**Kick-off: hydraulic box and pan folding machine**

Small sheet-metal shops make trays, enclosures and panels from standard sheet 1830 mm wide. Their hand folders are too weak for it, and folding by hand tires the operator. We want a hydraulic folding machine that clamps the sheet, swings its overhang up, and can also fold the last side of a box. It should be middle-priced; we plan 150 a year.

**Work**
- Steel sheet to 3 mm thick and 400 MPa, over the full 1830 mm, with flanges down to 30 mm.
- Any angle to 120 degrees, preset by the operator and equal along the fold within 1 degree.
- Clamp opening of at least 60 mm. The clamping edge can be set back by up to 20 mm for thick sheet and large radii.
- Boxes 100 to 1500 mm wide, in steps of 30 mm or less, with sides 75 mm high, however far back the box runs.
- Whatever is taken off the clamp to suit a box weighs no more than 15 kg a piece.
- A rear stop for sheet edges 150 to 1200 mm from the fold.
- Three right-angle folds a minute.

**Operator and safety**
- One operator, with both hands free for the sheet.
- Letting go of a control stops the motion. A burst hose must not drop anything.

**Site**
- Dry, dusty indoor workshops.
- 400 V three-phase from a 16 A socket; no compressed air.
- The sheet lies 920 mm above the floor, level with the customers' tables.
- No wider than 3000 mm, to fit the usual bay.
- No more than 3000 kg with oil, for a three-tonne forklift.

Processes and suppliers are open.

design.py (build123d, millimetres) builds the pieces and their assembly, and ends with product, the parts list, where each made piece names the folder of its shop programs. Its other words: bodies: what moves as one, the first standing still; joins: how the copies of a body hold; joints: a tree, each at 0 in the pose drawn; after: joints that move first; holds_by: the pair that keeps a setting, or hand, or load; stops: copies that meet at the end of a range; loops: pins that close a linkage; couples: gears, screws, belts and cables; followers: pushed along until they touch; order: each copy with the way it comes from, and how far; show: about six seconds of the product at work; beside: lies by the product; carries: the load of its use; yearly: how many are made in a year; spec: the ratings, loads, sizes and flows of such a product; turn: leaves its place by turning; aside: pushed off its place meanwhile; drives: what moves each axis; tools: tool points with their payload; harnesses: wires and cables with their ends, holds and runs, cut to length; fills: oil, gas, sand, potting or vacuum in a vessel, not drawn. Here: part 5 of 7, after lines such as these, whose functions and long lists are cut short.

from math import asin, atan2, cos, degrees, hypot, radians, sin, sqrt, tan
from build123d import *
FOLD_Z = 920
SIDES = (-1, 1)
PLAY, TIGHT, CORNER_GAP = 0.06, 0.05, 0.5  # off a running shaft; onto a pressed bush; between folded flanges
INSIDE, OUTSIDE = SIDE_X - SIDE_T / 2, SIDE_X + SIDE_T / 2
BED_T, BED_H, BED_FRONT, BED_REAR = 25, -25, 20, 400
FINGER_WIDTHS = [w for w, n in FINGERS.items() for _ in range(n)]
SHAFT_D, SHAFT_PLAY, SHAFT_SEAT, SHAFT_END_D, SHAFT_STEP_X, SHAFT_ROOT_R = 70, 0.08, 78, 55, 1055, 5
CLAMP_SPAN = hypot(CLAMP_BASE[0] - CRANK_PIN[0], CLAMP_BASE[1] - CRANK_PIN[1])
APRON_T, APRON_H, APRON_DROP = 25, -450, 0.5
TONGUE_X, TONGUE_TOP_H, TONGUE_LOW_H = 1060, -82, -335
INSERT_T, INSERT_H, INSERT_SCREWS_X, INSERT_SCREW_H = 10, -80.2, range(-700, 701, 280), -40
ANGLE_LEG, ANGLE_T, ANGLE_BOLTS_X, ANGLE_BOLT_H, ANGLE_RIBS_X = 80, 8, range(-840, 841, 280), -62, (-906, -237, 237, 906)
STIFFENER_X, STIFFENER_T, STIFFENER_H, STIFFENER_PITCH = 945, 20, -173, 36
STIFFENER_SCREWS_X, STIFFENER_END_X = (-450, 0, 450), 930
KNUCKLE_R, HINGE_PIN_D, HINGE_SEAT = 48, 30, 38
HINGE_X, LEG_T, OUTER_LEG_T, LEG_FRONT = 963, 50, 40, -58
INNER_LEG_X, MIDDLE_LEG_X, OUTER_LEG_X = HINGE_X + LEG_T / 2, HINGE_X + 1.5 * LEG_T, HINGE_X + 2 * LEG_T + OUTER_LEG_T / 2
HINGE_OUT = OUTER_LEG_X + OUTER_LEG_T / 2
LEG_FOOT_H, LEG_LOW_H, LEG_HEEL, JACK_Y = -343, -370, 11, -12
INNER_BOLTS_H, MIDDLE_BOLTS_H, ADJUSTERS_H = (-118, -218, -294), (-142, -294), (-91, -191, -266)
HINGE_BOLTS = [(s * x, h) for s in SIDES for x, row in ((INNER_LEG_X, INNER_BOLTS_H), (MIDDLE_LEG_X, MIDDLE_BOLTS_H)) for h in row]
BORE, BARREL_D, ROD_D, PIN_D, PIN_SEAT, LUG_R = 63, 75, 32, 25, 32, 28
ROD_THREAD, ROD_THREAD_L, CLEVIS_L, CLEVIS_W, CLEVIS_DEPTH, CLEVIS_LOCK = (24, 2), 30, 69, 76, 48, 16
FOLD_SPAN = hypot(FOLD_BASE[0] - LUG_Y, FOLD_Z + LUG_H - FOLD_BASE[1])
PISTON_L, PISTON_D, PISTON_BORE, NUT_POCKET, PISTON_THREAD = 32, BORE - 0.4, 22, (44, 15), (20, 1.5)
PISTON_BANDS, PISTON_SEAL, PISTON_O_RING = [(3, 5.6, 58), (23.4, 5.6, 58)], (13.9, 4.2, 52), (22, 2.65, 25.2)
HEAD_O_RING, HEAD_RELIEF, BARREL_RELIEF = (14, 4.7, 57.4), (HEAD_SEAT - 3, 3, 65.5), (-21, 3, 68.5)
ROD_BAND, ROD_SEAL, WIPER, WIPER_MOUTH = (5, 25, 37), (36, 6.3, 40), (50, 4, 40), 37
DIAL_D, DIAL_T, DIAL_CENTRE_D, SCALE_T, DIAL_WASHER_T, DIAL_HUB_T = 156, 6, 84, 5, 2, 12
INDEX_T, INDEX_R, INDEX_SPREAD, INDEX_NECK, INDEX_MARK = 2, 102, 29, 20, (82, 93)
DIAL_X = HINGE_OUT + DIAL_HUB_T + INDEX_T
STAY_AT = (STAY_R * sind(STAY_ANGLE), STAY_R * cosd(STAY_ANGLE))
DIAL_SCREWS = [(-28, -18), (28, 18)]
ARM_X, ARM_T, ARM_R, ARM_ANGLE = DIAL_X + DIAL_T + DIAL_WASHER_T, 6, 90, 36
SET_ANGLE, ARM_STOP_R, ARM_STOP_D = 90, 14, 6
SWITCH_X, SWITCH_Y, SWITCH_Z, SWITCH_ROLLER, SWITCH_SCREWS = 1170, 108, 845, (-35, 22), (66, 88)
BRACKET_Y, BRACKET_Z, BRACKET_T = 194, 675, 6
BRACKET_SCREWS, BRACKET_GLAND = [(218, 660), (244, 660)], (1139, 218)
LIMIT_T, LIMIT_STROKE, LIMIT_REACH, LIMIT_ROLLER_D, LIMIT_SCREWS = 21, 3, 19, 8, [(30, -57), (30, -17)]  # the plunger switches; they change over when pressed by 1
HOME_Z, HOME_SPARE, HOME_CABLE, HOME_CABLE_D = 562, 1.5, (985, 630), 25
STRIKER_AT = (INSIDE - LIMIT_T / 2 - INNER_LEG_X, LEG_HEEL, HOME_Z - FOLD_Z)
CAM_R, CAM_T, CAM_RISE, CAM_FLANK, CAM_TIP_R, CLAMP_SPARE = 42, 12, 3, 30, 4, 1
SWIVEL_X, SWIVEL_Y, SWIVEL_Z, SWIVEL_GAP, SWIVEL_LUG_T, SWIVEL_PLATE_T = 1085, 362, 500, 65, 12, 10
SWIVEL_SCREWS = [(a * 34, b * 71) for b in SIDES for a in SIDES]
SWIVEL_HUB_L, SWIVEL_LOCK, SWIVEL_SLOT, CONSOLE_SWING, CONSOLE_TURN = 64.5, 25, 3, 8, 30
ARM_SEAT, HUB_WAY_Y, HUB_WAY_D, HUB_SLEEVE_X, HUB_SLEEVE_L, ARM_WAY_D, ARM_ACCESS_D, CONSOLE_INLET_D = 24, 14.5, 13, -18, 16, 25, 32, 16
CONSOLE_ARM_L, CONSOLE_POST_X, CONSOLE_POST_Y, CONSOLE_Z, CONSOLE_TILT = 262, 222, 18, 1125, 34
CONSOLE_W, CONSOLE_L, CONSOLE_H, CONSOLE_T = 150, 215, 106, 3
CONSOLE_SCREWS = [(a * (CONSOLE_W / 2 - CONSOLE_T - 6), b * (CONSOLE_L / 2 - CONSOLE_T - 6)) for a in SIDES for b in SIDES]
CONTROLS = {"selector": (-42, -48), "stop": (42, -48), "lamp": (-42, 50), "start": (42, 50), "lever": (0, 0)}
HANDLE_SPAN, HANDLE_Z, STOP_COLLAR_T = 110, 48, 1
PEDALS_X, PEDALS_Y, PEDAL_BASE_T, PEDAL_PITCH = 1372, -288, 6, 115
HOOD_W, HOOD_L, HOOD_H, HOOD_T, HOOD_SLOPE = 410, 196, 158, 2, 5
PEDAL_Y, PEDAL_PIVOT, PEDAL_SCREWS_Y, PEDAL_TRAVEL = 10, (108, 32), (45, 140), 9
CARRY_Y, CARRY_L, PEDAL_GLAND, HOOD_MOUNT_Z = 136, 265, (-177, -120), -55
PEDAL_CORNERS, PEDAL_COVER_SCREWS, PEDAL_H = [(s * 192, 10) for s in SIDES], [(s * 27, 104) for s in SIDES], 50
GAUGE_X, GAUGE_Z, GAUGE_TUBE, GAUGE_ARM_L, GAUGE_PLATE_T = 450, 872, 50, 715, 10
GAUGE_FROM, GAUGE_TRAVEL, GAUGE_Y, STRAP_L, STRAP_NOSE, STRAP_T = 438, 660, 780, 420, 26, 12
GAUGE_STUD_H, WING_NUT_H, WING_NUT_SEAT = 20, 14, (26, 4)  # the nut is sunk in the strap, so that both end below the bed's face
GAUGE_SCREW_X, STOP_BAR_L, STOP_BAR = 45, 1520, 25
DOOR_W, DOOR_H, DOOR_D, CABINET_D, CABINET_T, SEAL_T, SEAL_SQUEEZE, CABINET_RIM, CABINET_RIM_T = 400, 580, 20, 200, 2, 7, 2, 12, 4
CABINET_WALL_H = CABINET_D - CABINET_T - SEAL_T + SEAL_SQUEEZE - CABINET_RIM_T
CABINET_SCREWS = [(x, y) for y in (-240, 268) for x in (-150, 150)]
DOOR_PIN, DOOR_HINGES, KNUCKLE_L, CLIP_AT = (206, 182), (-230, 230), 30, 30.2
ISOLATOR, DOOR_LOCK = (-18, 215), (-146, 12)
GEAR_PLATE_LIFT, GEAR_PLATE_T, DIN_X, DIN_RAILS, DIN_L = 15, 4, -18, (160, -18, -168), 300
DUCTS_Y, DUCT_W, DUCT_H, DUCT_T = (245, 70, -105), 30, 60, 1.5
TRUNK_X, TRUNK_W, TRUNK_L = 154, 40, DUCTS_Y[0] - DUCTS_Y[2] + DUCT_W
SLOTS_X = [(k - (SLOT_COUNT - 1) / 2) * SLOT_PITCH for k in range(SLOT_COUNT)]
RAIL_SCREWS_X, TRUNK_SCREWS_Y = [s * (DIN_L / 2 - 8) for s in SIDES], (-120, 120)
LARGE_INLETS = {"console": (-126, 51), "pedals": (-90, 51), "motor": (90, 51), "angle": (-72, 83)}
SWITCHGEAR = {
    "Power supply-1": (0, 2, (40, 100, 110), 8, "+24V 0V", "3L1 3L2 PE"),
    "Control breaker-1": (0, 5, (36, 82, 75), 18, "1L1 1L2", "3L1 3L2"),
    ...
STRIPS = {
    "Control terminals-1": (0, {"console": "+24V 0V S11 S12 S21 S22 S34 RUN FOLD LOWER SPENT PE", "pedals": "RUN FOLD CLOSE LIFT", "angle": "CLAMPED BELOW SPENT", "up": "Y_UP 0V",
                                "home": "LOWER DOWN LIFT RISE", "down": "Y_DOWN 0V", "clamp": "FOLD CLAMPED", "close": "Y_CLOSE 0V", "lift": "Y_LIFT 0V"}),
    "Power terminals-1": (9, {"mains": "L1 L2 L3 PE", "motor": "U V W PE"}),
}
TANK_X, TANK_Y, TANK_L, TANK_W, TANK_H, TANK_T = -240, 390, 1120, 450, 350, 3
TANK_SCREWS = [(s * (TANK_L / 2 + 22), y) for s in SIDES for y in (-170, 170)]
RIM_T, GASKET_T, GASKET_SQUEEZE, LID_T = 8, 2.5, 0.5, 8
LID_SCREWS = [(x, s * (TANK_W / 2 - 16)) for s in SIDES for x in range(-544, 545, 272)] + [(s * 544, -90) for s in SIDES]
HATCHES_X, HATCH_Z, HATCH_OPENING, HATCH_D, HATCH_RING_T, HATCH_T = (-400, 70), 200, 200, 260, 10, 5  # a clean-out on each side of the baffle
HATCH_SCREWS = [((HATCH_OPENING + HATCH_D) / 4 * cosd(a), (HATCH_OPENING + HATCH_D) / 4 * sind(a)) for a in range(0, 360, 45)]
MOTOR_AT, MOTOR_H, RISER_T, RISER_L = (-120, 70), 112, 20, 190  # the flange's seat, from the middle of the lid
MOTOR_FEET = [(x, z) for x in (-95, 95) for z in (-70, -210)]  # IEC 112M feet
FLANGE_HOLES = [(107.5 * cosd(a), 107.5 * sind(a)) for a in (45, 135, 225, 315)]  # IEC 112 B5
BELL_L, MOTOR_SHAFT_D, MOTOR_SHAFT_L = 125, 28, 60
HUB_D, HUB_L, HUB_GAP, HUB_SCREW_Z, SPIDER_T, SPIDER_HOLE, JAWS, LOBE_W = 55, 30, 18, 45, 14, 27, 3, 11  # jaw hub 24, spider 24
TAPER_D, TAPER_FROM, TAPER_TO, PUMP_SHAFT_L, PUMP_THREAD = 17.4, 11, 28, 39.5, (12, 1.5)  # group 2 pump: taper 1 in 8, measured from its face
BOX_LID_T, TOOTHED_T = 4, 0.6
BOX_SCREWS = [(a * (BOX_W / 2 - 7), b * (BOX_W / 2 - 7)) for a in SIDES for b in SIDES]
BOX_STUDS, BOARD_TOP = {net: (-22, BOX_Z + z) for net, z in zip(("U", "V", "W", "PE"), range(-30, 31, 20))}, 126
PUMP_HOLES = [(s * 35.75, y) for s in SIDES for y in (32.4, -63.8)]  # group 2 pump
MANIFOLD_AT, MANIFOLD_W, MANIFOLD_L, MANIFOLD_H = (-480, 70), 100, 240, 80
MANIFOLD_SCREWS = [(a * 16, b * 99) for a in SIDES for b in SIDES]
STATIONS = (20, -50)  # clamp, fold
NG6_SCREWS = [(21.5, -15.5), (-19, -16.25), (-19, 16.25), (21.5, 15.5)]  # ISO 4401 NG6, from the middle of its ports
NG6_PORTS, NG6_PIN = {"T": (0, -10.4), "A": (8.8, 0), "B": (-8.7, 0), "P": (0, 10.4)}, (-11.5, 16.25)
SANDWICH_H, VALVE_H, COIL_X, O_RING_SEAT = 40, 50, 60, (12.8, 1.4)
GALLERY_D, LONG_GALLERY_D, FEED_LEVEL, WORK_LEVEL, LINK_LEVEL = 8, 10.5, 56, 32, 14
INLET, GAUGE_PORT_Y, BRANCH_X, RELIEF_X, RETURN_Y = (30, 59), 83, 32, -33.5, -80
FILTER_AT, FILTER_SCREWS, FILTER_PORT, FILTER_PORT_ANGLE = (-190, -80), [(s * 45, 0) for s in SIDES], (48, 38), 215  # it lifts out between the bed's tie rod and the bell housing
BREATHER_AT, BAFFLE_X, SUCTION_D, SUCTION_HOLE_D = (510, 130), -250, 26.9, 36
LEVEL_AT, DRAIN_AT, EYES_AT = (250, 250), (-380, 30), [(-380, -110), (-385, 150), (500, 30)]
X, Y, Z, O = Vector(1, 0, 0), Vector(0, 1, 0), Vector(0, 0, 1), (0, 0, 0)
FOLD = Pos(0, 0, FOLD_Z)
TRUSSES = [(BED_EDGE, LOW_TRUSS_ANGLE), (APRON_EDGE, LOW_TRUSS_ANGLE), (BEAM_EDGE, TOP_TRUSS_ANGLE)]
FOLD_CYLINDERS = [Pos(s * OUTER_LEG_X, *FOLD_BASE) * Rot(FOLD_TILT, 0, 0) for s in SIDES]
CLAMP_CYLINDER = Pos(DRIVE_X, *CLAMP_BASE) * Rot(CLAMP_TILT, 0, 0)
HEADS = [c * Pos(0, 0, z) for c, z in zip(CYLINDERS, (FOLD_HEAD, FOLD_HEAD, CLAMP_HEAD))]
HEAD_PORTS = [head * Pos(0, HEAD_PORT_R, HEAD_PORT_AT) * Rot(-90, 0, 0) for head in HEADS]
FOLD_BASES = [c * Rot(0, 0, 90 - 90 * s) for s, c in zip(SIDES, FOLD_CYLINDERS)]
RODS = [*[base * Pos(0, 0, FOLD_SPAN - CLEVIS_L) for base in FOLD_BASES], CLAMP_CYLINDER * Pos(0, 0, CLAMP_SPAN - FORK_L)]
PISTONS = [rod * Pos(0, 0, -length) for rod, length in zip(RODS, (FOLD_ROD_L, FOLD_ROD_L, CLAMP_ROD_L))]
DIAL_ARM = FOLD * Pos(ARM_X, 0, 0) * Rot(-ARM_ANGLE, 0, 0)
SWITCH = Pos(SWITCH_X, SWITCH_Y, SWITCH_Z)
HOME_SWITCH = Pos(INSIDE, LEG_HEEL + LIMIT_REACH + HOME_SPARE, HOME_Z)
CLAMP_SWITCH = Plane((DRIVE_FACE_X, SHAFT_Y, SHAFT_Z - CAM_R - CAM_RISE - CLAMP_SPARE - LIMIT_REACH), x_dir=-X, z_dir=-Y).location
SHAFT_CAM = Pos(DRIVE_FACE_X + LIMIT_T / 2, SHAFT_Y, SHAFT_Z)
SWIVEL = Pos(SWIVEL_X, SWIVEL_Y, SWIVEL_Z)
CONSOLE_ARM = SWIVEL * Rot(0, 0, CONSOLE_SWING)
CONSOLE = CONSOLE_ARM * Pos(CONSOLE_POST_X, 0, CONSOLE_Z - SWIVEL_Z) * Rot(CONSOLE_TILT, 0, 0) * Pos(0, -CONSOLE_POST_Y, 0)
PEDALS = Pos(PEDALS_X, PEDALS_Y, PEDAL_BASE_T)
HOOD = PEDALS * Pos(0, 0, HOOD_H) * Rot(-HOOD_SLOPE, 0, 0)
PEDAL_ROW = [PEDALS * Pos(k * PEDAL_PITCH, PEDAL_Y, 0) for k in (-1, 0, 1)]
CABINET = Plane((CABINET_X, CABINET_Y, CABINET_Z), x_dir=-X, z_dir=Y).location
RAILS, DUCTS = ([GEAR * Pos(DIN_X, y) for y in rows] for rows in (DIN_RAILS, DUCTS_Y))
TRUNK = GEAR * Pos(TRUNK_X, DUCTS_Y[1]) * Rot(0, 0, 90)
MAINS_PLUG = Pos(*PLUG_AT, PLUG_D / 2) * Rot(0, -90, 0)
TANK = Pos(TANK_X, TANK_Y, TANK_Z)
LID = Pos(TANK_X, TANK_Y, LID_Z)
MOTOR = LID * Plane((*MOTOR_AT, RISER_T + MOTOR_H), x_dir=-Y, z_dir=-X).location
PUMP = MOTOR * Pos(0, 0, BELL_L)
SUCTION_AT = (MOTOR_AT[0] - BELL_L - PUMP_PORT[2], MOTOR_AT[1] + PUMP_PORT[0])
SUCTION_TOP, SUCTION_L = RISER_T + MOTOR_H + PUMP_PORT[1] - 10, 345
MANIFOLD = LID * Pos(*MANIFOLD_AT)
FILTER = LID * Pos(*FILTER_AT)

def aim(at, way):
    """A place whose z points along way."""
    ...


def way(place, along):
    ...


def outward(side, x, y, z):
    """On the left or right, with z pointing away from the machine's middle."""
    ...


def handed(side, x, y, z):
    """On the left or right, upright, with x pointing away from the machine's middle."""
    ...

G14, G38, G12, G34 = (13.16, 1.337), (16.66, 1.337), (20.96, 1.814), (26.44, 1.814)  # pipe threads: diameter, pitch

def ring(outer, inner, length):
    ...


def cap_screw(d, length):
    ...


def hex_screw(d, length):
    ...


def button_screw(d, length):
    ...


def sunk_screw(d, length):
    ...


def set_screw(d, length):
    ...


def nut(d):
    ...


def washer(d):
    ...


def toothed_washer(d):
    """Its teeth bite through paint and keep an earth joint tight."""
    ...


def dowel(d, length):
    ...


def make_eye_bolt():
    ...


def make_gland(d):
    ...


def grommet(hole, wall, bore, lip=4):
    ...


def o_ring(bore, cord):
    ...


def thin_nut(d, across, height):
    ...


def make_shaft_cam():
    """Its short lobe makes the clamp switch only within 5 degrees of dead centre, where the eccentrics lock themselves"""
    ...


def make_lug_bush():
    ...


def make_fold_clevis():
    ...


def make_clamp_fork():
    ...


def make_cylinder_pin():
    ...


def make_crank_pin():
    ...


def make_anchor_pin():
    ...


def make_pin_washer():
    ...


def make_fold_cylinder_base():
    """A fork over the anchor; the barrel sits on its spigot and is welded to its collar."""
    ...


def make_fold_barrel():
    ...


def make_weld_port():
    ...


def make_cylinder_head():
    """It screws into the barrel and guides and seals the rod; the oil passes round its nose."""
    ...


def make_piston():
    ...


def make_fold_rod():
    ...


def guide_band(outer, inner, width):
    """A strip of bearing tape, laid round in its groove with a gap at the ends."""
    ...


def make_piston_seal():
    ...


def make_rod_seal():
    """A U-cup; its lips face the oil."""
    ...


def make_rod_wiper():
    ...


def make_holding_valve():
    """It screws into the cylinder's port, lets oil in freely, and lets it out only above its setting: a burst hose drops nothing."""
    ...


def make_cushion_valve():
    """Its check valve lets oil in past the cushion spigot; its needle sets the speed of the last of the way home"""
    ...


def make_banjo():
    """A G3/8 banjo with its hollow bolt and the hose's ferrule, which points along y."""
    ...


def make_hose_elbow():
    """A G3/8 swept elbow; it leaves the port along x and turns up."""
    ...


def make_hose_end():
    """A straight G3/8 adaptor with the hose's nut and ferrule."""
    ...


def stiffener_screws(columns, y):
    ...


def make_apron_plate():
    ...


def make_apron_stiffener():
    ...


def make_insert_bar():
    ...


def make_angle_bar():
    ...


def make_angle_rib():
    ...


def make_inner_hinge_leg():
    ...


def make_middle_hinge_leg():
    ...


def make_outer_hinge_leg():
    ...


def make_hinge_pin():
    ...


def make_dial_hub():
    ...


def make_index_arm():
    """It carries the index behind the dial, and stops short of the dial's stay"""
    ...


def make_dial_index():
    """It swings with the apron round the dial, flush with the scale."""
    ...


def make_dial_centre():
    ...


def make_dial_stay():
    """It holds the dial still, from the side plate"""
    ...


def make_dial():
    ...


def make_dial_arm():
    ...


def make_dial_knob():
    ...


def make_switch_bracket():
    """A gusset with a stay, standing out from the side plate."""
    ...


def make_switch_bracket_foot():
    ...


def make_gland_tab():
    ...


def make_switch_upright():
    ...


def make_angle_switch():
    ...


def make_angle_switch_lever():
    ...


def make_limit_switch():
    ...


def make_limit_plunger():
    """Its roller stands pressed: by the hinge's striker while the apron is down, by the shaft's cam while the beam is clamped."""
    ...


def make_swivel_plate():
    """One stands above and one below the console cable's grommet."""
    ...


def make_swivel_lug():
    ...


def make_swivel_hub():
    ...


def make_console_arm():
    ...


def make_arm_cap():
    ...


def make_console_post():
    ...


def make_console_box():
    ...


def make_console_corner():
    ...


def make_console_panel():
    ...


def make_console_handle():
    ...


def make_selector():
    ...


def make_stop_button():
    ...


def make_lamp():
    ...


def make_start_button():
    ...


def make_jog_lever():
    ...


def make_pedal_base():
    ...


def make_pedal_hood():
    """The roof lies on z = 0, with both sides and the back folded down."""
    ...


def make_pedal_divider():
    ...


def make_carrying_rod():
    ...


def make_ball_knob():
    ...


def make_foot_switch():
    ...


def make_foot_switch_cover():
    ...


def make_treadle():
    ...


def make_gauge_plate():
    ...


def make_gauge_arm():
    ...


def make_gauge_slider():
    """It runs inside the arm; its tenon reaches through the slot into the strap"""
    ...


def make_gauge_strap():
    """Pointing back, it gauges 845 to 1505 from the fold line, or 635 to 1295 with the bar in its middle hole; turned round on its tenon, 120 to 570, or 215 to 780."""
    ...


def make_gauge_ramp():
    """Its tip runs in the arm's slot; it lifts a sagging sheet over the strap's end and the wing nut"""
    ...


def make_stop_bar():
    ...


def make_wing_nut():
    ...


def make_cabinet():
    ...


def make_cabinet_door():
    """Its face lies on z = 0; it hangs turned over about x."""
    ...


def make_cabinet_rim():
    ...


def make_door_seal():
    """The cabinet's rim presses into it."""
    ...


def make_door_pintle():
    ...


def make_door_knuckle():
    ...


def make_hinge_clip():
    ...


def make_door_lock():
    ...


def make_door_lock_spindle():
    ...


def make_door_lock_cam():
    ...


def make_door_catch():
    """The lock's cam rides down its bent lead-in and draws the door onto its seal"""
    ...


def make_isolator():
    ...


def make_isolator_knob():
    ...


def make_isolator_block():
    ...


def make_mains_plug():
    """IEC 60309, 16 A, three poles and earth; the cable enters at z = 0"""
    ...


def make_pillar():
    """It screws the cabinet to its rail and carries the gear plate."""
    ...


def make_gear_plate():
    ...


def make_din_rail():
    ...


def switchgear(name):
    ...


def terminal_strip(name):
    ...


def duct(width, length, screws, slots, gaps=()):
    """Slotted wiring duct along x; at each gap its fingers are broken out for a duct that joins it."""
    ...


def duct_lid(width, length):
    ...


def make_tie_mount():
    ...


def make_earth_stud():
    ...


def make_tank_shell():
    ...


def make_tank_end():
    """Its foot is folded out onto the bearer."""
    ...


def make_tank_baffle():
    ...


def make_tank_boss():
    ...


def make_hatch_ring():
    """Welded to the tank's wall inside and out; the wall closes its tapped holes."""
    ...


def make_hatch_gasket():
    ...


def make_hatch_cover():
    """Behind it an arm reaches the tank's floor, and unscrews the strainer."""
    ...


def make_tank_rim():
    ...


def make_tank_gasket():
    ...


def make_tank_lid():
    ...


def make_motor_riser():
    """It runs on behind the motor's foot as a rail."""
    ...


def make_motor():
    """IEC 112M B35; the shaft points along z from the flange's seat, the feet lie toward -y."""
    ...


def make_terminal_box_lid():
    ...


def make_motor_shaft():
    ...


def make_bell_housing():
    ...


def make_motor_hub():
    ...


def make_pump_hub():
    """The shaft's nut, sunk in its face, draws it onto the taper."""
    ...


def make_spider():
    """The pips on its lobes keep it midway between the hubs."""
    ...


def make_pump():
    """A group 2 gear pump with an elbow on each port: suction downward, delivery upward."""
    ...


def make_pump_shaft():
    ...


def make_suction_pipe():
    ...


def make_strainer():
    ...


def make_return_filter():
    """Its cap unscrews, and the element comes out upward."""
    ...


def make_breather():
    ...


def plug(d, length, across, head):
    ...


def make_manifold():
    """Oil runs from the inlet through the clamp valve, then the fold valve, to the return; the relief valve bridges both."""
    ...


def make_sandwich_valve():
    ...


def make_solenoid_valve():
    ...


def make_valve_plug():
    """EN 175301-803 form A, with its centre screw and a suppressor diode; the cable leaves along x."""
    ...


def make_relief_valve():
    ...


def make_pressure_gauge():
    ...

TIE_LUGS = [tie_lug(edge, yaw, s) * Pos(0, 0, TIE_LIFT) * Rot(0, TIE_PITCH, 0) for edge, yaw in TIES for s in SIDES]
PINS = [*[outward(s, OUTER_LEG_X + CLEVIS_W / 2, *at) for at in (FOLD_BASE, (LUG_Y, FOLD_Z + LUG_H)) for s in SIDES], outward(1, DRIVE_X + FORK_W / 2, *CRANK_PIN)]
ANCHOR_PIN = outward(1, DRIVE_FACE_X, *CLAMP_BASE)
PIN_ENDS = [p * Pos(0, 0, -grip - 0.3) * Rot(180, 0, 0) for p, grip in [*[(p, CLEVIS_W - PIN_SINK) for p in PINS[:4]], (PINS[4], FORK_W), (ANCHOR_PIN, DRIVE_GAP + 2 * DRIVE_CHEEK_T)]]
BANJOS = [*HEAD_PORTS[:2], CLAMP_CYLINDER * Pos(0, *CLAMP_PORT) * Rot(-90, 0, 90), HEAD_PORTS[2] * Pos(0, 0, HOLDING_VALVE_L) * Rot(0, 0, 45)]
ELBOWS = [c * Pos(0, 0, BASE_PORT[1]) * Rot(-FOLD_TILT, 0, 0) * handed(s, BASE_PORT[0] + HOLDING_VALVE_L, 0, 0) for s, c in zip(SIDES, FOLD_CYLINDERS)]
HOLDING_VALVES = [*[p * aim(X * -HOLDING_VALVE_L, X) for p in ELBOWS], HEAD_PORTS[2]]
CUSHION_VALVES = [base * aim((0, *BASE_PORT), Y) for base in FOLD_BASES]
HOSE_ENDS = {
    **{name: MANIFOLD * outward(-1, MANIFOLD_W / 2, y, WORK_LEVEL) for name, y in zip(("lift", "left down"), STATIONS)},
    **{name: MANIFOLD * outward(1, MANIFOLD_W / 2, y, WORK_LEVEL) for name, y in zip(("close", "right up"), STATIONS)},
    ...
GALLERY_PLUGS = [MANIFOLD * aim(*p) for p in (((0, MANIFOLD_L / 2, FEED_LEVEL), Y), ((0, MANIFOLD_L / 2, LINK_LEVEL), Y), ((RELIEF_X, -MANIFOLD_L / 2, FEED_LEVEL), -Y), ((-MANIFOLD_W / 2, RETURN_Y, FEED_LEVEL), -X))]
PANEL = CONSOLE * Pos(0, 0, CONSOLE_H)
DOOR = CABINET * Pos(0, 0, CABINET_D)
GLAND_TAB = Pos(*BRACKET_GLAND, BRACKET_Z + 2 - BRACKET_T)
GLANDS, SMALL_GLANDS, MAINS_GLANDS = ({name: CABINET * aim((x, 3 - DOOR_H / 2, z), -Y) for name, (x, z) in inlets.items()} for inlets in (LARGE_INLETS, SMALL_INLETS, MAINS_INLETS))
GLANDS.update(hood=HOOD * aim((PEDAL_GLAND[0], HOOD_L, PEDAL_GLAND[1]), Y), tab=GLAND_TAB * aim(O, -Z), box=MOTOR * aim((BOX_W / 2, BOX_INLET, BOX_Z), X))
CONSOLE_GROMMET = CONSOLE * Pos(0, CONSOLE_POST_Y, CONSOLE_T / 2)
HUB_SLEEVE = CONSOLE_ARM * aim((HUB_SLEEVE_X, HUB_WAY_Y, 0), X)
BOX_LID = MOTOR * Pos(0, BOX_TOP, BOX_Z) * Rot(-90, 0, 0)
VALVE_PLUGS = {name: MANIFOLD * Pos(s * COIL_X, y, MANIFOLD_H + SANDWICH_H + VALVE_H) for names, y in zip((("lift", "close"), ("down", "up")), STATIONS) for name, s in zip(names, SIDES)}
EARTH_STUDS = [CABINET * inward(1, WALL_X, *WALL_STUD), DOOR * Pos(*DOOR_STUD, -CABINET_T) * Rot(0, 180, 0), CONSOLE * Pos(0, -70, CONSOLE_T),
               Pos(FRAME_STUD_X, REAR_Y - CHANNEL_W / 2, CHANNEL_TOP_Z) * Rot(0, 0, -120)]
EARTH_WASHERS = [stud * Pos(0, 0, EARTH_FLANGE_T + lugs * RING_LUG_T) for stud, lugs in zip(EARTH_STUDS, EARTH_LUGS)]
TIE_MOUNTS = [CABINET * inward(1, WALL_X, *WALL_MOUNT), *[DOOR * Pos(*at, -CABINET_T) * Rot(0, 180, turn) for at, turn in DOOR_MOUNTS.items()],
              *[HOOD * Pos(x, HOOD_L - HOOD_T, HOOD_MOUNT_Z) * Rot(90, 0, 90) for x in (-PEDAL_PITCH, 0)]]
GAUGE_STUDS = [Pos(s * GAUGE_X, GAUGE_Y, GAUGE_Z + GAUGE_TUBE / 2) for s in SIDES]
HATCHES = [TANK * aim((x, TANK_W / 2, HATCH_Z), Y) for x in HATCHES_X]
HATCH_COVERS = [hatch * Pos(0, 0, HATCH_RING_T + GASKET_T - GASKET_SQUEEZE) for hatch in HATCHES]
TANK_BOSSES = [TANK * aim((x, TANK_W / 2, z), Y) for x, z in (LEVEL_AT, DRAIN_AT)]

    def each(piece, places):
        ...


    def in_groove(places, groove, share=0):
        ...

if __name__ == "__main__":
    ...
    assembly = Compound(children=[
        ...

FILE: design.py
        CLAMP_CYLINDER * Pos(0, 0, CLAMP_SPAN) * make_clamp_fork(),  # Clamp fork-1
        *each(make_fold_cylinder_base(), FOLD_BASES),  # Fold cylinder base
        *each(make_fold_barrel(), FOLD_CYLINDERS),  # Fold barrel
        *each(make_fold_rod(), RODS[:2]),  # Fold rod
        *each(make_fold_clevis(), [base * Pos(0, 0, FOLD_SPAN) for base in FOLD_BASES]),  # Fold clevis
        *each(set_screw(8, 10), [p * aim((0, ROD_THREAD[0] / 2 + 10, CLEVIS_LOCK), Y) for p in RODS]),  # Clevis screw
        *each(make_weld_port(), HEAD_PORTS),  # Weld port
        *each(make_cylinder_head(), HEADS),  # Cylinder head
        *each(o_ring(57, 3.5), in_groove(HEADS, HEAD_O_RING, 0.5)),  # Head O-ring
        *each(guide_band(ROD_BAND[2], ROD_D, ROD_BAND[1]), in_groove(HEADS, ROD_BAND)),  # Rod guide band
        *each(make_rod_seal(), in_groove(HEADS, ROD_SEAL)),  # Rod seal
        *each(make_rod_wiper(), in_groove(HEADS, WIPER)),  # Rod wiper
        *each(make_piston(), PISTONS),  # Piston
        *each(o_ring(PISTON_BORE, 2), in_groove(PISTONS, PISTON_O_RING, 0.5)),  # Piston O-ring
        *each(make_piston_seal(), in_groove(PISTONS, PISTON_SEAL)),  # Piston seal
        *[p * Pos(0, 0, start) * guide_band(BORE - PLAY, d, width) for p in PISTONS for start, width, d in PISTON_BANDS],  # Piston guide band
        *each(thin_nut(PISTON_THREAD[0], 30, 14), [p * aim(Z * NUT_POCKET[1], -Z) for p in PISTONS]),  # Piston nut
        *each(make_lug_bush(), [p * Pos(0, 0, -(CLEVIS_W + OUTER_LEG_T) / 2) for p in PINS[2:4]]),  # Lug bush
        *each(make_cylinder_pin(), PINS[:4]),  # Cylinder pin
        PINS[4] * make_crank_pin(),  # Crank pin-1
        ANCHOR_PIN * make_anchor_pin(),  # Anchor pin-1
        *each(make_pin_washer(), PIN_ENDS),  # Pin washer
        *each(sunk_screw(8, 20), [p * Pos(0, 0, 6) for p in PIN_ENDS]),  # Pin screw
        *each(make_holding_valve(), HOLDING_VALVES),  # Holding valve
        *each(make_cushion_valve(), CUSHION_VALVES),  # Cushion valve
        *each(make_banjo(), BANJOS),  # Banjo
        *each(make_hose_elbow(), ELBOWS),  # Hose elbow
        *each(make_hose_end(), HOSE_ENDS.values()),  # Hose end

        FOLD * make_apron_plate(),  # Apron plate-1
        FOLD * make_apron_stiffener(),  # Apron stiffener-1
        *each(cap_screw(12, 30), [FOLD * aim(p, -Y) for p in stiffener_screws(STIFFENER_SCREWS_X, 13 - APRON_T)]),  # Stiffener screw
        *each(cap_screw(10, 40), [FOLD * aim(p, Y) for p in stiffener_screws([s * STIFFENER_END_X for s in SIDES], STIFFENER_T)]),  # Stiffener end screw

        *each(set_screw(10, 20), [FOLD * aim((x, -20, STIFFENER_H), -Y) for x in STIFFENER_SCREWS_X]),  # Stiffener set screw
        FOLD * Pos(0, -APRON_T, 0) * make_insert_bar(),  # Insert bar-1
        *each(sunk_screw(10, 25), [FOLD * aim((x, -APRON_T, INSERT_SCREW_H), -Y) for x in INSERT_SCREWS_X]),  # Insert screw
        FOLD * Pos(0, -APRON_T, -APRON_DROP) * make_angle_bar(),  # Angle bar-1
        *each(make_angle_rib(), [FOLD * Pos(x, -APRON_T - ANGLE_T, -APRON_DROP - ANGLE_T) for x in ANGLE_RIBS_X]),  # Angle rib
        *each(washer(12), [FOLD * aim((x, -APRON_T - ANGLE_T, ANGLE_BOLT_H), -Y) for x in ANGLE_BOLTS_X]),  # Angle washer
        *each(hex_screw(12, 35), [FOLD * aim((x, -APRON_T - ANGLE_T - 2.5, ANGLE_BOLT_H), -Y) for x in ANGLE_BOLTS_X]),  # Angle bolt
        *each(make_inner_hinge_leg(), [FOLD * Pos(s * INNER_LEG_X, 0, 0) for s in SIDES]),  # Inner hinge leg
        *each(make_middle_hinge_leg(), [FOLD * Pos(s * MIDDLE_LEG_X, 0, 0) for s in SIDES]),  # Middle hinge leg
        *each(make_outer_hinge_leg(), [FOLD * Pos(s * OUTER_LEG_X, 0, 0) for s in SIDES]),  # Outer hinge leg
        *each(washer(16), [FOLD * aim((x, LEG_FRONT, h), -Y) for x, h in HINGE_BOLTS]),  # Hinge washer
        *each(hex_screw(16, 60), [FOLD * aim((x, LEG_FRONT - 3, h), -Y) for x, h in HINGE_BOLTS]),  # Hinge bolt
        *each(set_screw(12, 30), [FOLD * aim((s * INNER_LEG_X, -APRON_T - 30, h), -Y) for s in SIDES for h in ADJUSTERS_H]),  # Hinge adjuster
        *each(hex_screw(16, 60), [FOLD * aim((s * INNER_LEG_X, JACK_Y, TONGUE_LOW_H - 60), -Z) for s in SIDES]),  # Jack screw
        *each(nut(16), [FOLD * aim((s * INNER_LEG_X, JACK_Y, LEG_LOW_H), -Z) for s in SIDES]),  # Jack nut
        FOLD * Pos(INNER_LEG_X, 0, 0) * aim(STRIKER_AT, Y) * Pos(0, 0, -6) * cap_screw(6, 16),  # Home striker-1
        *each(make_hinge_pin(), [outward(s, HINGE_X, 0, FOLD_Z) for s in SIDES]),  # Hinge pin
        *each(set_screw(8, 30), [FOLD * aim((s * OUTER_LEG_X, (PLAY - HINGE_PIN_D) / 2 - 30, 0), -Y) for s in SIDES]),  # Hinge pin screw

        FOLD * Pos(HINGE_OUT, 0, 0) * make_dial_hub(),  # Dial hub-1
        FOLD * Pos(DIAL_X - INDEX_T, 0, 0) * make_index_arm(),  # Index arm-1
        FOLD * Pos(DIAL_X, 0, 0) * make_dial_index(),  # Dial index-1
        FOLD * Pos(DIAL_X, 0, 0) * make_dial_centre(),  # Dial centre-1
        FOLD * aim((OUTSIDE, *STAY_AT), X) * make_dial_stay(),  # Dial stay-1
        FOLD * aim((DIAL_X + DIAL_T, *STAY_AT), X) * sunk_screw(5, 12),  # Dial stay screw-1
        FOLD * Pos(DIAL_X, 0, 0) * make_dial(),  # Dial-1
        FOLD * aim((DIAL_X + DIAL_T, *DIAL_SCREWS[0]), X) * cap_screw(6, 30),  # Dial cap screw-1
        FOLD * aim((DIAL_X + DIAL_T, *DIAL_SCREWS[1]), X) * sunk_screw(6, 30),  # Dial screw-1
        FOLD * aim((DIAL_X + DIAL_T, 0, 0), X) * washer(10),  # Dial washer-1
        DIAL_ARM * make_dial_arm(),  # Dial arm-1
        DIAL_ARM * aim((0, 0, ARM_R), X) * dowel(10, 45),  # Trip pin-1
        DIAL_ARM * aim((ARM_T - 0.5, 0, ARM_STOP_R), -X) * dowel(ARM_STOP_D, 12),  # Arm stop pin-1
        DIAL_ARM * aim((ARM_T, 0, 0), X) * make_dial_knob(),  # Dial knob-1
        Pos(OUTSIDE, BRACKET_Y, BRACKET_Z) * make_switch_bracket(),  # Switch bracket-1
        Pos(OUTSIDE, BRACKET_Y, BRACKET_Z) * make_switch_bracket_foot(),  # Switch bracket foot-1
        *each(cap_screw(8, 20), [aim((OUTSIDE + BRACKET_T, *p), X) for p in BRACKET_SCREWS]),  # Bracket screw
        GLAND_TAB * make_gland_tab(),  # Gland tab-1
        SWITCH * make_switch_upright(),  # Switch upright-1
        SWITCH * make_angle_switch(),  # Angle switch-1
        SWITCH * make_angle_switch_lever(),  # Angle switch lever-1
        *each(button_screw(5, 16), [SWITCH * aim((BRACKET_T, y, 0), X) for y in SWITCH_SCREWS]),  # Switch screw
        HOME_SWITCH * make_limit_switch(),  # Home switch-1
        HOME_SWITCH * Pos(0, -HOME_SPARE, 0) * make_limit_plunger(),  # Home switch plunger-1
        *each(cap_screw(4, 30), [HOME_SWITCH * aim((-LIMIT_T, *p), -X) for p in LIMIT_SCREWS]),  # Home switch screw
        CLAMP_SWITCH * make_limit_switch(),  # Clamp switch-1
        CLAMP_SWITCH * Pos(0, -CLAMP_SPARE, 0) * make_limit_plunger(),  # Clamp switch plunger-1
        *each(cap_screw(4, 30), [CLAMP_SWITCH * aim((-LIMIT_T, *p), -X) for p in LIMIT_SCREWS]),  # Clamp switch screw
        SHAFT_CAM * make_shaft_cam(),  # Shaft cam-1
        SHAFT_CAM * aim((0, (SHAFT_D - SHAFT_PLAY) / 2 + 8, 0), Y) * set_screw(6, 8),  # Shaft cam screw-1

        *each(make_swivel_plate(), [Pos(OUTSIDE, SWIVEL_Y, SWIVEL_Z) * Rot(turn, 0, 0) for turn in (180, 0)]),  # Swivel plate
        *each(cap_screw(10, 30), [aim((OUTSIDE + SWIVEL_PLATE_T, SWIVEL_Y + y, SWIVEL_Z + z), X) for y, z in SWIVEL_SCREWS]),  # Swivel plate screw
        *each(make_swivel_lug(), [SWIVEL * Pos(0, 0, z) for z in (-SWIVEL_GAP / 2 - SWIVEL_LUG_T, SWIVEL_GAP / 2)]),  # Swivel lug
        SWIVEL * Pos(0, 0, 110 - SWIVEL_GAP / 2 - SWIVEL_LUG_T) * hex_screw(12, 110),  # Swivel pivot screw-1
        SWIVEL * Pos(0, 0, SWIVEL_GAP / 2 + SWIVEL_LUG_T) * nut(12),  # Swivel pivot nut-1
        SWIVEL * Pos(SWIVEL_LOCK, 0, SWIVEL_HUB_L - SWIVEL_GAP / 2 - SWIVEL_SLOT + 50) * hex_screw(10, 50),  # Swivel lock screw-1
        SWIVEL * Pos(SWIVEL_LOCK, 0, SWIVEL_GAP / 2 + SWIVEL_LUG_T) * nut(10),  # Swivel lock nut-1
        CONSOLE_ARM * make_swivel_hub(),  # Swivel hub-1
        HUB_SLEEVE * Pos(0, 0, -HUB_SLEEVE_L / 2) * ring(HUB_WAY_D + 0.2, 9, HUB_SLEEVE_L),  # Cable sleeve-1
        CONSOLE_ARM * make_console_arm(),  # Console arm-1
        CONSOLE_ARM * Pos(CONSOLE_ARM_L, 0, 0) * make_arm_cap(),  # Arm cap-1
        CONSOLE_ARM * Pos(CONSOLE_POST_X, 0, 25) * make_console_post(),  # Console post-1
        CONSOLE * make_console_box(),  # Console box-1
        *each(make_console_corner(), [PANEL * Pos(*p, -CONSOLE_T) for p in CONSOLE_SCREWS]),  # Console corner
        CONSOLE_GROMMET * grommet(CONSOLE_INLET_D, CONSOLE_T, 9, 2),  # Console grommet-1
        CONSOLE_ARM * Pos(CONSOLE_POST_X, 0, 23.5) * grommet(ARM_WAY_D, 3, 16, 2),  # Arm grommet-1
        CONSOLE_ARM * Pos(CONSOLE_POST_X, 0, -23.5) * grommet(ARM_ACCESS_D, 3, 0, 3),  # Blind grommet-1
        PANEL * make_console_panel(),  # Console panel-1
        *each(button_screw(4, 10), [PANEL * Pos(*p) for p in CONSOLE_SCREWS]),  # Console screw
        CONSOLE * Pos(CONSOLE_W / 2, 0, HANDLE_Z) * make_console_handle(),  # Console handle-1
        *each(cap_screw(6, 12), [CONSOLE * aim((CONSOLE_W / 2 - CONSOLE_T, s * HANDLE_SPAN / 2, HANDLE_Z), -X) for s in SIDES]),  # Handle screw
        PANEL * Pos(*CONTROLS["selector"]) * Rot(0, 0, 45) * make_selector(),  # Selector-1
        PANEL * Pos(*CONTROLS["stop"]) * make_stop_button(),  # Stop button-1
        PANEL * Pos(*CONTROLS["stop"]) * ring(42, 22.3, STOP_COLLAR_T),  # Stop collar-1
        PANEL * Pos(*CONTROLS["lamp"]) * make_lamp(),  # Lamp-1
        PANEL * Pos(*CONTROLS["start"]) * make_start_button(),  # Start button-1
        PANEL * Pos(*CONTROLS["lever"]) * make_jog_lever(),  # Jog lever-1
        *each(ring(29, 22, 6), [PANEL * Pos(*p, -CONSOLE_T - 6) for p in CONTROLS.values()] + [DOOR * Pos(*p, -CABINET_T - 6) for p in (ISOLATOR, DOOR_LOCK)]),  # Ring nut

        PEDALS * make_pedal_base(),  # Pedal base-1
        HOOD * make_pedal_hood(),  # Pedal hood-1
        *each(make_pedal_divider(), [PEDALS * Pos(s * PEDAL_PITCH / 2, 0, 0) for s in SIDES]),  # Pedal divider
        *each(cap_screw(5, 6), [PEDALS * Pos(*p) for p in PEDAL_CORNERS]),  # Pedal base screw
        *each(make_foot_switch(), PEDAL_ROW),  # Foot switch
        *each(make_foot_switch_cover(), PEDAL_ROW),  # Foot switch cover
        *each(button_screw(4, 10), [p * Pos(*at, PEDAL_H + 3) for p in PEDAL_ROW for at in PEDAL_COVER_SCREWS]),  # Pedal cover screw
        *each(make_treadle(), PEDAL_ROW),  # Treadle
        *each(sunk_screw(5, 16), [p * aim((0, y, -PEDAL_BASE_T), -Z) for p in PEDAL_ROW for y in PEDAL_SCREWS_Y]),  # Foot switch screw
        HOOD * Pos(0, CARRY_Y, 0) * make_carrying_rod(),  # Carrying rod-1
        *each(nut(12), [HOOD * Pos(0, CARRY_Y, z) for z in (0, -HOOD_T - 10.8)]),  # Carrying rod nut
        HOOD * Pos(0, CARRY_Y, CARRY_L) * make_ball_knob(),  # Ball knob-1

        *each(make_gauge_plate(), [Pos(s * GAUGE_X, BED_REAR, GAUGE_Z) for s in SIDES]),  # Gauge plate
        *each(make_gauge_arm(), [Pos(s * GAUGE_X, BED_REAR, GAUGE_Z) for s in SIDES]),  # Gauge arm
        *each(cap_screw(10, 30), [FOLD * aim((a * GAUGE_X + b * GAUGE_SCREW_X, BED_REAR + GAUGE_PLATE_T, BED_H - BED_T / 2), Y) for a in SIDES for b in SIDES]),  # Gauge plate screw
        *each(make_gauge_slider(), [p * Pos(0, 0, -3) for p in GAUGE_STUDS]),  # Gauge slider
        *each(set_screw(8, 35), [p * Pos(0, 0, GAUGE_STUD_H) for p in GAUGE_STUDS]),  # Gauge stud
        *each(make_gauge_strap(), GAUGE_STUDS),  # Gauge strap
        *each(make_gauge_ramp(), [p * Pos(0, -STRAP_NOSE, 0) for p in GAUGE_STUDS]),  # Gauge ramp
        *each(make_wing_nut(), [p * Pos(0, 0, STRAP_T - WING_NUT_SEAT[1]) for p in GAUGE_STUDS]),  # Wing nut
        Pos(0, GAUGE_Y + STRAP_L, GAUGE_Z + GAUGE_TUBE / 2 + STRAP_T) * make_stop_bar(),  # Stop bar-1
        *each(sunk_screw(8, 25), [p * aim((0, STRAP_L, 0), -Z) for p in GAUGE_STUDS]),  # Stop bar screw

        CABINET * make_cabinet(),  # Cabinet-1
        CABINET * Pos(0, 0, CABINET_WALL_H) * make_cabinet_rim(),  # Cabinet rim-1
        DOOR * Rot(180, 0, 0) * make_cabinet_door(),  # Cabinet door-1
        DOOR * Pos(0, 0, -CABINET_T) * make_door_seal(),  # Door seal-1
        *each(make_door_pintle(), [CABINET * Pos(DOOR_PIN[0], y, DOOR_PIN[1]) for y in DOOR_HINGES]),  # Door pintle
        *each(make_door_knuckle(), [CABINET * Pos(DOOR_PIN[0], y, DOOR_PIN[1]) for y in DOOR_HINGES]),  # Door knuckle
        *each(make_hinge_clip(), [CABINET * Pos(DOOR_PIN[0], y + CLIP_AT, DOOR_PIN[1]) * Rot(-90, 0, 180) for y in DOOR_HINGES]),  # Hinge clip
        DOOR * Pos(*DOOR_LOCK) * make_door_lock(),  # Door lock-1
        DOOR * Pos(*DOOR_LOCK) * make_door_lock_spindle(),  # Door lock spindle-1
        DOOR * Pos(*DOOR_LOCK) * make_door_lock_cam(),  # Door lock cam-1
        DOOR * aim((*DOOR_LOCK, -22), -Z) * cap_screw(6, 12),  # Cam screw-1
        DOOR * Pos(3 + CABINET_T - DOOR_W / 2, DOOR_LOCK[1], -18) * make_door_catch(),  # Door catch-1
        DOOR * Pos(*ISOLATOR) * make_isolator(),  # Isolator-1
        DOOR * Pos(*ISOLATOR) * make_isolator_knob(),  # Isolator knob-1
        DOOR * Pos(*ISOLATOR) * make_isolator_block(),  # Isolator contacts-1
        MAINS_PLUG * make_mains_plug(),  # Mains plug-1
        MAINS_GLANDS["mains"] * make_gland(20),  # Mains gland-1
        MAINS_GLANDS["mains"] * Pos(0, 0, -CABINET_T - 6) * thin_nut(20, 26, 6),  # Mains gland nut-1
        *each(make_gland(16), GLANDS.values()),  # Gland
        *each(thin_nut(16, 22, 5), [GLANDS[name] * Pos(0, 0, -CABINET_T - 5) for name in LARGE_INLETS] + [GLANDS["hood"] * Pos(0, 0, -HOOD_T - 5)]),  # Gland nut
        *each(make_gland(12), SMALL_GLANDS.values()),  # Small gland
        *each(thin_nut(12, 17, 5), [g * Pos(0, 0, -CABINET_T - 5) for g in SMALL_GLANDS.values()]),  # Small gland nut
        *each(make_earth_stud(), EARTH_STUDS),  # Earth stud
        *each(toothed_washer(6), EARTH_WASHERS),  # Earth washer
        *each(nut(6), [p * Pos(0, 0, TOOTHED_T) for p in EARTH_WASHERS]),  # Earth nut
        *each(make_tie_mount(), TIE_MOUNTS),  # Tie mount
        *each(make_pillar(), [CABINET * Pos(*p, CABINET_T) for p in CABINET_SCREWS]),  # Pillar
        CABINET * Pos(0, 0, CABINET_T + GEAR_PLATE_LIFT) * make_gear_plate(),  # Gear plate-1
        *each(button_screw(8, 12), [CABINET * Pos(*p, CABINET_T + GEAR_PLATE_LIFT + GEAR_PLATE_T) for p in CABINET_SCREWS]),  # Gear plate screw
        *each(make_din_rail(), RAILS),  # DIN rail
        *each(duct(DUCT_W, DIN_L, RAIL_SCREWS_X, SLOTS_X), DUCTS),  # Duct
        *each(duct_lid(DUCT_W, DIN_L), [p * Pos(0, 0, DUCT_H) for p in DUCTS]),  # Duct lid
        TRUNK * duct(TRUNK_W, TRUNK_L, TRUNK_SCREWS_Y, SLOTS_X, [y - DUCTS_Y[1] for y in DUCTS_Y]),  # Trunk duct-1
        TRUNK * Pos(0, 0, DUCT_H) * duct_lid(TRUNK_W, TRUNK_L),  # Trunk duct lid-1
        *each(button_screw(4, 8), [p * Pos(x, 0, 1) for p in RAILS for x in RAIL_SCREWS_X]),  # Rail screw
        *each(button_screw(4, 8), [p * Pos(x, 0, DUCT_T) for p in DUCTS for x in RAIL_SCREWS_X] + [TRUNK * Pos(y, 0, DUCT_T) for y in TRUNK_SCREWS_Y]),  # Duct screw
        switchgear("Motor breaker-1"),  # Motor breaker-1
        switchgear("Contactor-1"),  # Contactor-1
        switchgear("Control breaker-1"),  # Control breaker-1
        switchgear("Power supply-1"),  # Power supply-1
        switchgear("Safety relay-1"),  # Safety relay-1
        *[switchgear(f"Relay-{k}") for k in range(1, 6)],  # Relay
        terminal_strip("Power terminals-1"),  # Power terminals-1
        terminal_strip("Control terminals-1"),  # Control terminals-1

        TANK * make_tank_shell(),  # Tank shell-1
        *each(make_tank_end(), [TANK * handed(s, TANK_L / 2, 0, 0) for s in SIDES]),  # Tank end
        TANK * Pos(BAFFLE_X, 0, TANK_T) * make_tank_baffle(),  # Tank baffle-1
        TANK * Pos(0, 0, TANK_H) * make_tank_rim(),  # Tank rim-1
        *each(make_tank_boss(), TANK_BOSSES),  # Tank boss
        TANK_BOSSES[0] * Pos(0, 0, 12) * plug(G12[0], 11, 27, 8),  # Level glass-1
        TANK_BOSSES[1] * Pos(0, 0, 12) * plug(G12[0], 11, 24, 8),  # Drain plug-1
        *each(make_hatch_ring(), HATCHES),  # Hatch ring
        *each(make_hatch_gasket(), [p * Pos(0, 0, HATCH_RING_T) for p in HATCHES]),  # Hatch gasket
        *each(make_hatch_cover(), HATCH_COVERS),  # Hatch cover
        *each(hex_screw(8, 16), [cover * Pos(*p, HATCH_T) for cover in HATCH_COVERS for p in HATCH_SCREWS]),  # Hatch screw
        *each(hex_screw(10, 16), [TANK * Pos(*p, TANK_T) for p in TANK_SCREWS]),  # Tank screw
        TANK * Pos(0, 0, TANK_H + RIM_T) * make_tank_gasket(),  # Tank gasket-1
        LID * make_tank_lid(),  # Tank lid-1
        *each(hex_screw(8, 20), [LID * Pos(*p) for p in LID_SCREWS]),  # Lid screw
        *each(make_motor_riser(), [LID * Pos(MOTOR_AT[0] + 140, MOTOR_AT[1] + s * 95, 0) for s in SIDES]),  # Motor riser
        MOTOR * make_motor(),  # Motor-1
        MOTOR * make_motor_shaft(),  # Motor shaft-1
        *each(hex_screw(10, 30), [MOTOR * aim((x, 12 - MOTOR_H, z), Y) for x, z in MOTOR_FEET]),  # Motor foot screw
        *each(nut(5), [MOTOR * aim((x, BOARD_TOP + 1, z), Y) for x, z in BOX_STUDS.values()]),  # Terminal nut
        BOX_LID * make_terminal_box_lid(),  # Terminal box lid-1
        *each(toothed_washer(5), [BOX_LID * Pos(*p, BOX_LID_T) for p in BOX_SCREWS]),  # Terminal box washer
        *each(button_screw(5, 12), [BOX_LID * Pos(*p, BOX_LID_T + TOOTHED_T) for p in BOX_SCREWS]),  # Terminal box screw
        MOTOR * make_bell_housing(),  # Bell housing-1
        *each(hex_screw(12, 25), [MOTOR * aim((*p, -13), -Z) for p in FLANGE_HOLES]),  # Flange screw
        MOTOR * Pos(0, 0, MOTOR_SHAFT_L) * make_motor_hub(),  # Motor hub-1
        MOTOR * aim((0, -MOTOR_SHAFT_D / 2 - 12, HUB_SCREW_Z), -Y) * set_screw(8, 12),  # Coupling screw-1
        MOTOR * Pos(0, 0, MOTOR_SHAFT_L + HUB_GAP / 2) * make_spider(),  # Spider-1
        MOTOR * Pos(0, 0, MOTOR_SHAFT_L + HUB_GAP) * Rot(0, 180, 0) * make_pump_hub(),  # Pump hub-1
        PUMP * aim(Z * (-TAPER_TO - 1), -Z) * thin_nut(PUMP_THREAD[0], 19, 7),  # Pump shaft nut-1
        PUMP * make_pump(),  # Pump-1
        PUMP * make_pump_shaft(),  # Pump shaft-1
        *each(cap_screw(8, 30), [PUMP * Pos(*p, 18) for p in PUMP_HOLES]),  # Pump screw
        LID * Pos(*SUCTION_AT, SUCTION_TOP) * make_suction_pipe(),  # Suction pipe-1
        LID * Pos(*SUCTION_AT, SUCTION_TOP - SUCTION_L) * make_strainer(),  # Strainer-1
        LID * Pos(*SUCTION_AT, -LID_T / 2) * grommet(SUCTION_HOLE_D, LID_T, SUCTION_D, 2),  # Suction grommet-1
        FILTER * make_return_filter(),  # Return filter-1
        *each(cap_screw(8, 20), [FILTER * Pos(*p, 10) for p in FILTER_SCREWS]),  # Filter screw
        LID * Pos(*BREATHER_AT) * make_breather(),  # Breather-1
        *each(make_eye_bolt(), [LID * Pos(*p) for p in EYES_AT]),  # Eye bolt
        *each(nut(10), [LID * aim((*p, -LID_T), -Z) for p in EYES_AT]),  # Eye bolt nut
        MANIFOLD * make_manifold(),  # Manifold-1
        *each(cap_screw(8, 80), [MANIFOLD * Pos(*p, MANIFOLD_H - 9) for p in MANIFOLD_SCREWS]),  # Manifold screw
        MANIFOLD * Pos(0, STATIONS[0], MANIFOLD_H) * make_sandwich_valve(),  # Closing relief valve-1
        MANIFOLD * Pos(0, STATIONS[1], MANIFOLD_H) * make_sandwich_valve(),  # Fold relief valve-1
        *each(make_solenoid_valve(), [MANIFOLD * Pos(0, y, MANIFOLD_H + SANDWICH_H) for y in STATIONS]),  # Solenoid valve
        *each(cap_screw(5, 90), [MANIFOLD * Pos(x, s + y, MANIFOLD_H + SANDWICH_H + VALVE_H - 9) for s in STATIONS for x, y in NG6_SCREWS]),  # Valve screw
        *each(o_ring(9.25, 1.78), [MANIFOLD * Pos(x, s + y, MANIFOLD_H + z + O_RING_SEAT[1] / 2) for z in (0, SANDWICH_H) for s in STATIONS for x, y in NG6_PORTS.values()]),  # Valve O-ring
        *each(make_valve_plug(), VALVE_PLUGS.values()),  # Valve plug
        *each(plug(G14[0], 9, 17, 6), GALLERY_PLUGS),  # Gallery plug
        MANIFOLD * aim((-MANIFOLD_W / 2, INLET[1], FEED_LEVEL), -X) * make_relief_valve(),  # Relief valve-1
        MANIFOLD * Pos(0, GAUGE_PORT_Y, MANIFOLD_H) * make_pressure_gauge(),  # Pressure gauge-1
    ])

# ---------------------------------------------------------------- product
WHITE, DARK, BLACK, YELLOW = "#dcdcda paint", "#3a3a3c paint", "blackened steel", "#e8cf12 paint"
BRIGHT, GREY, RUBBER, PLASTIC, SEAL_BLUE = "ground steel", "#a9abad paint", "black rubber", "black plastic", "#27508c plastic"
S235, S355, C45, ALLOY, SHEET, BRONZE = "mild steel S235", "structural steel S355", "steel C45", "alloy steel 42CrMo4", "steel DC01", "bronze CuSn12"
SIDE_PLATES = ["Left side plate-1", "Right side plate-1"]
BASES, BARRELS, PISTON_RODS = ([f"Fold {name}-1", f"Fold {name}-2", f"Clamp {name}-1"] for name in ("cylinder base", "barrel", "rod"))
CLEVISES, ROD_PINS = ["Fold clevis-1", "Fold clevis-2", "Clamp fork-1"], ["Cylinder pin-3", "Cylinder pin-4", "Crank pin-1"]
PEDAL_NAMES = ("fold pedal", "close pedal", "lift pedal")
DEVICES = ["Selector-1", "Stop button-1", "Lamp-1", "Start button-1", "Jog lever-1"]
RAIL_OF = {**{name: device[0] + 1 for name, device in SWITCHGEAR.items()}, **dict.fromkeys(STRIPS, 3)}


def made(material, finish, *names):
    return {name: {"folder": name.lower().replace(" ", "_"), "material": material, "finish": finish} for name in names}


def standard(size, *names, finish=BLACK):
    return {name: {"bought": size, "finish": finish} for name in names}


def unit(what, finish, material, grams, *threads):
    return {"bought": what, "finish": finish, "material": material, "grams": grams, **({"threads": list(threads)} if threads else {})}


def male(d, pitch, start, end):
    return {"male": True, "d": d, "pitch": pitch, "from": list(start), "to": list(end)}


def female(d, pitch, start, end):
    return {**male(d, pitch, start, end), "male": False}


def threaded(material, finish, name, *threads):
    return {name: {**made(material, finish, name)[name], "threads": list(threads)}}


def copies(name, last, first=1):
    return [f"{name}-{k}" for k in range(first, last + 1)]


def batch(name, size, k):
    """The k-th set of so many copies."""
    return copies(name, k * size, (k - 1) * size + 1)


def nth(k, *names):
    return [f"{name}-{k}" for name in names]

def joined(how, one, *others):
    return [[other, one, how] for other in others]


def put(names, along=None, travel=None):
    return {"put": [names] if isinstance(names, str) else list(names), **({"from": list(along), "travel": travel} if travel else {})}


def led(names, *moves):
    return {**put(names), "path": [list(m) for m in moves]}


def group(name, *steps):
    return {"group": name, "steps": list(steps)}


def finger_set(k):
    """The copies of the k-th finger: nose, holder, keeper and clamp."""
    width = FINGER_WIDTHS[k - 1]
    return nth(FINGER_WIDTHS[:k].count(width), *[f"Finger {kind}{width}" for kind in ("", "holder ", "keeper ", "clamp ")])


def finger_steps(k):
    nose, holder, keeper, clamp = finger_set(k)
    return [group(f"finger {k}", put(holder), put(f"Finger pin-{k}", -Z, 20), put(nose, -Z, 30), put(keeper, -Z, 50), put(batch("Keeper screw", 2, k), Z, 60), put(clamp, Z, 20),
                  put(batch("Finger clamp washer", 2, k), Z, 10), put(batch("Finger clamp screw", 2, k), Z, 70), put(f"Grip screw-{k}", Z, 30)), put(f"@finger {k}", -Y, 300)]


def truss_steps(k, bars, along=Z):
    """A truss is welded up with its screw, nut and socket, then laid on its plate."""
    edge = TRUSSES[k - 1][0]
    inward_way = way(edge, -Y)
    return [group(f"truss {k}", put(bars[0]), put(bars[1], way(edge, X), 30), put(f"Crown screw-{k}", way(edge, Z), 50), put(f"Crown nut-{k}", inward_way, 400),
                  put(f"Crown washer-{k}", inward_way, 400), put(f"Crown socket-{k}", inward_way, 400)), put(f"@truss {k}", way(edge, along), 700)]


def tie_steps(k, rod, *first):
    lugs = [(n, way(TIE_LUGS[n - 1], X)) for n in (2 * k - 1, 2 * k)]
    return [group(f"tie rod {k}", put(rod), *[put(f"{name}-{n}", out, 80) for n, out in lugs for name in ("Tie lug", "Tie nut")]), led(f"@tie rod {k}", *first, Y * 700)]
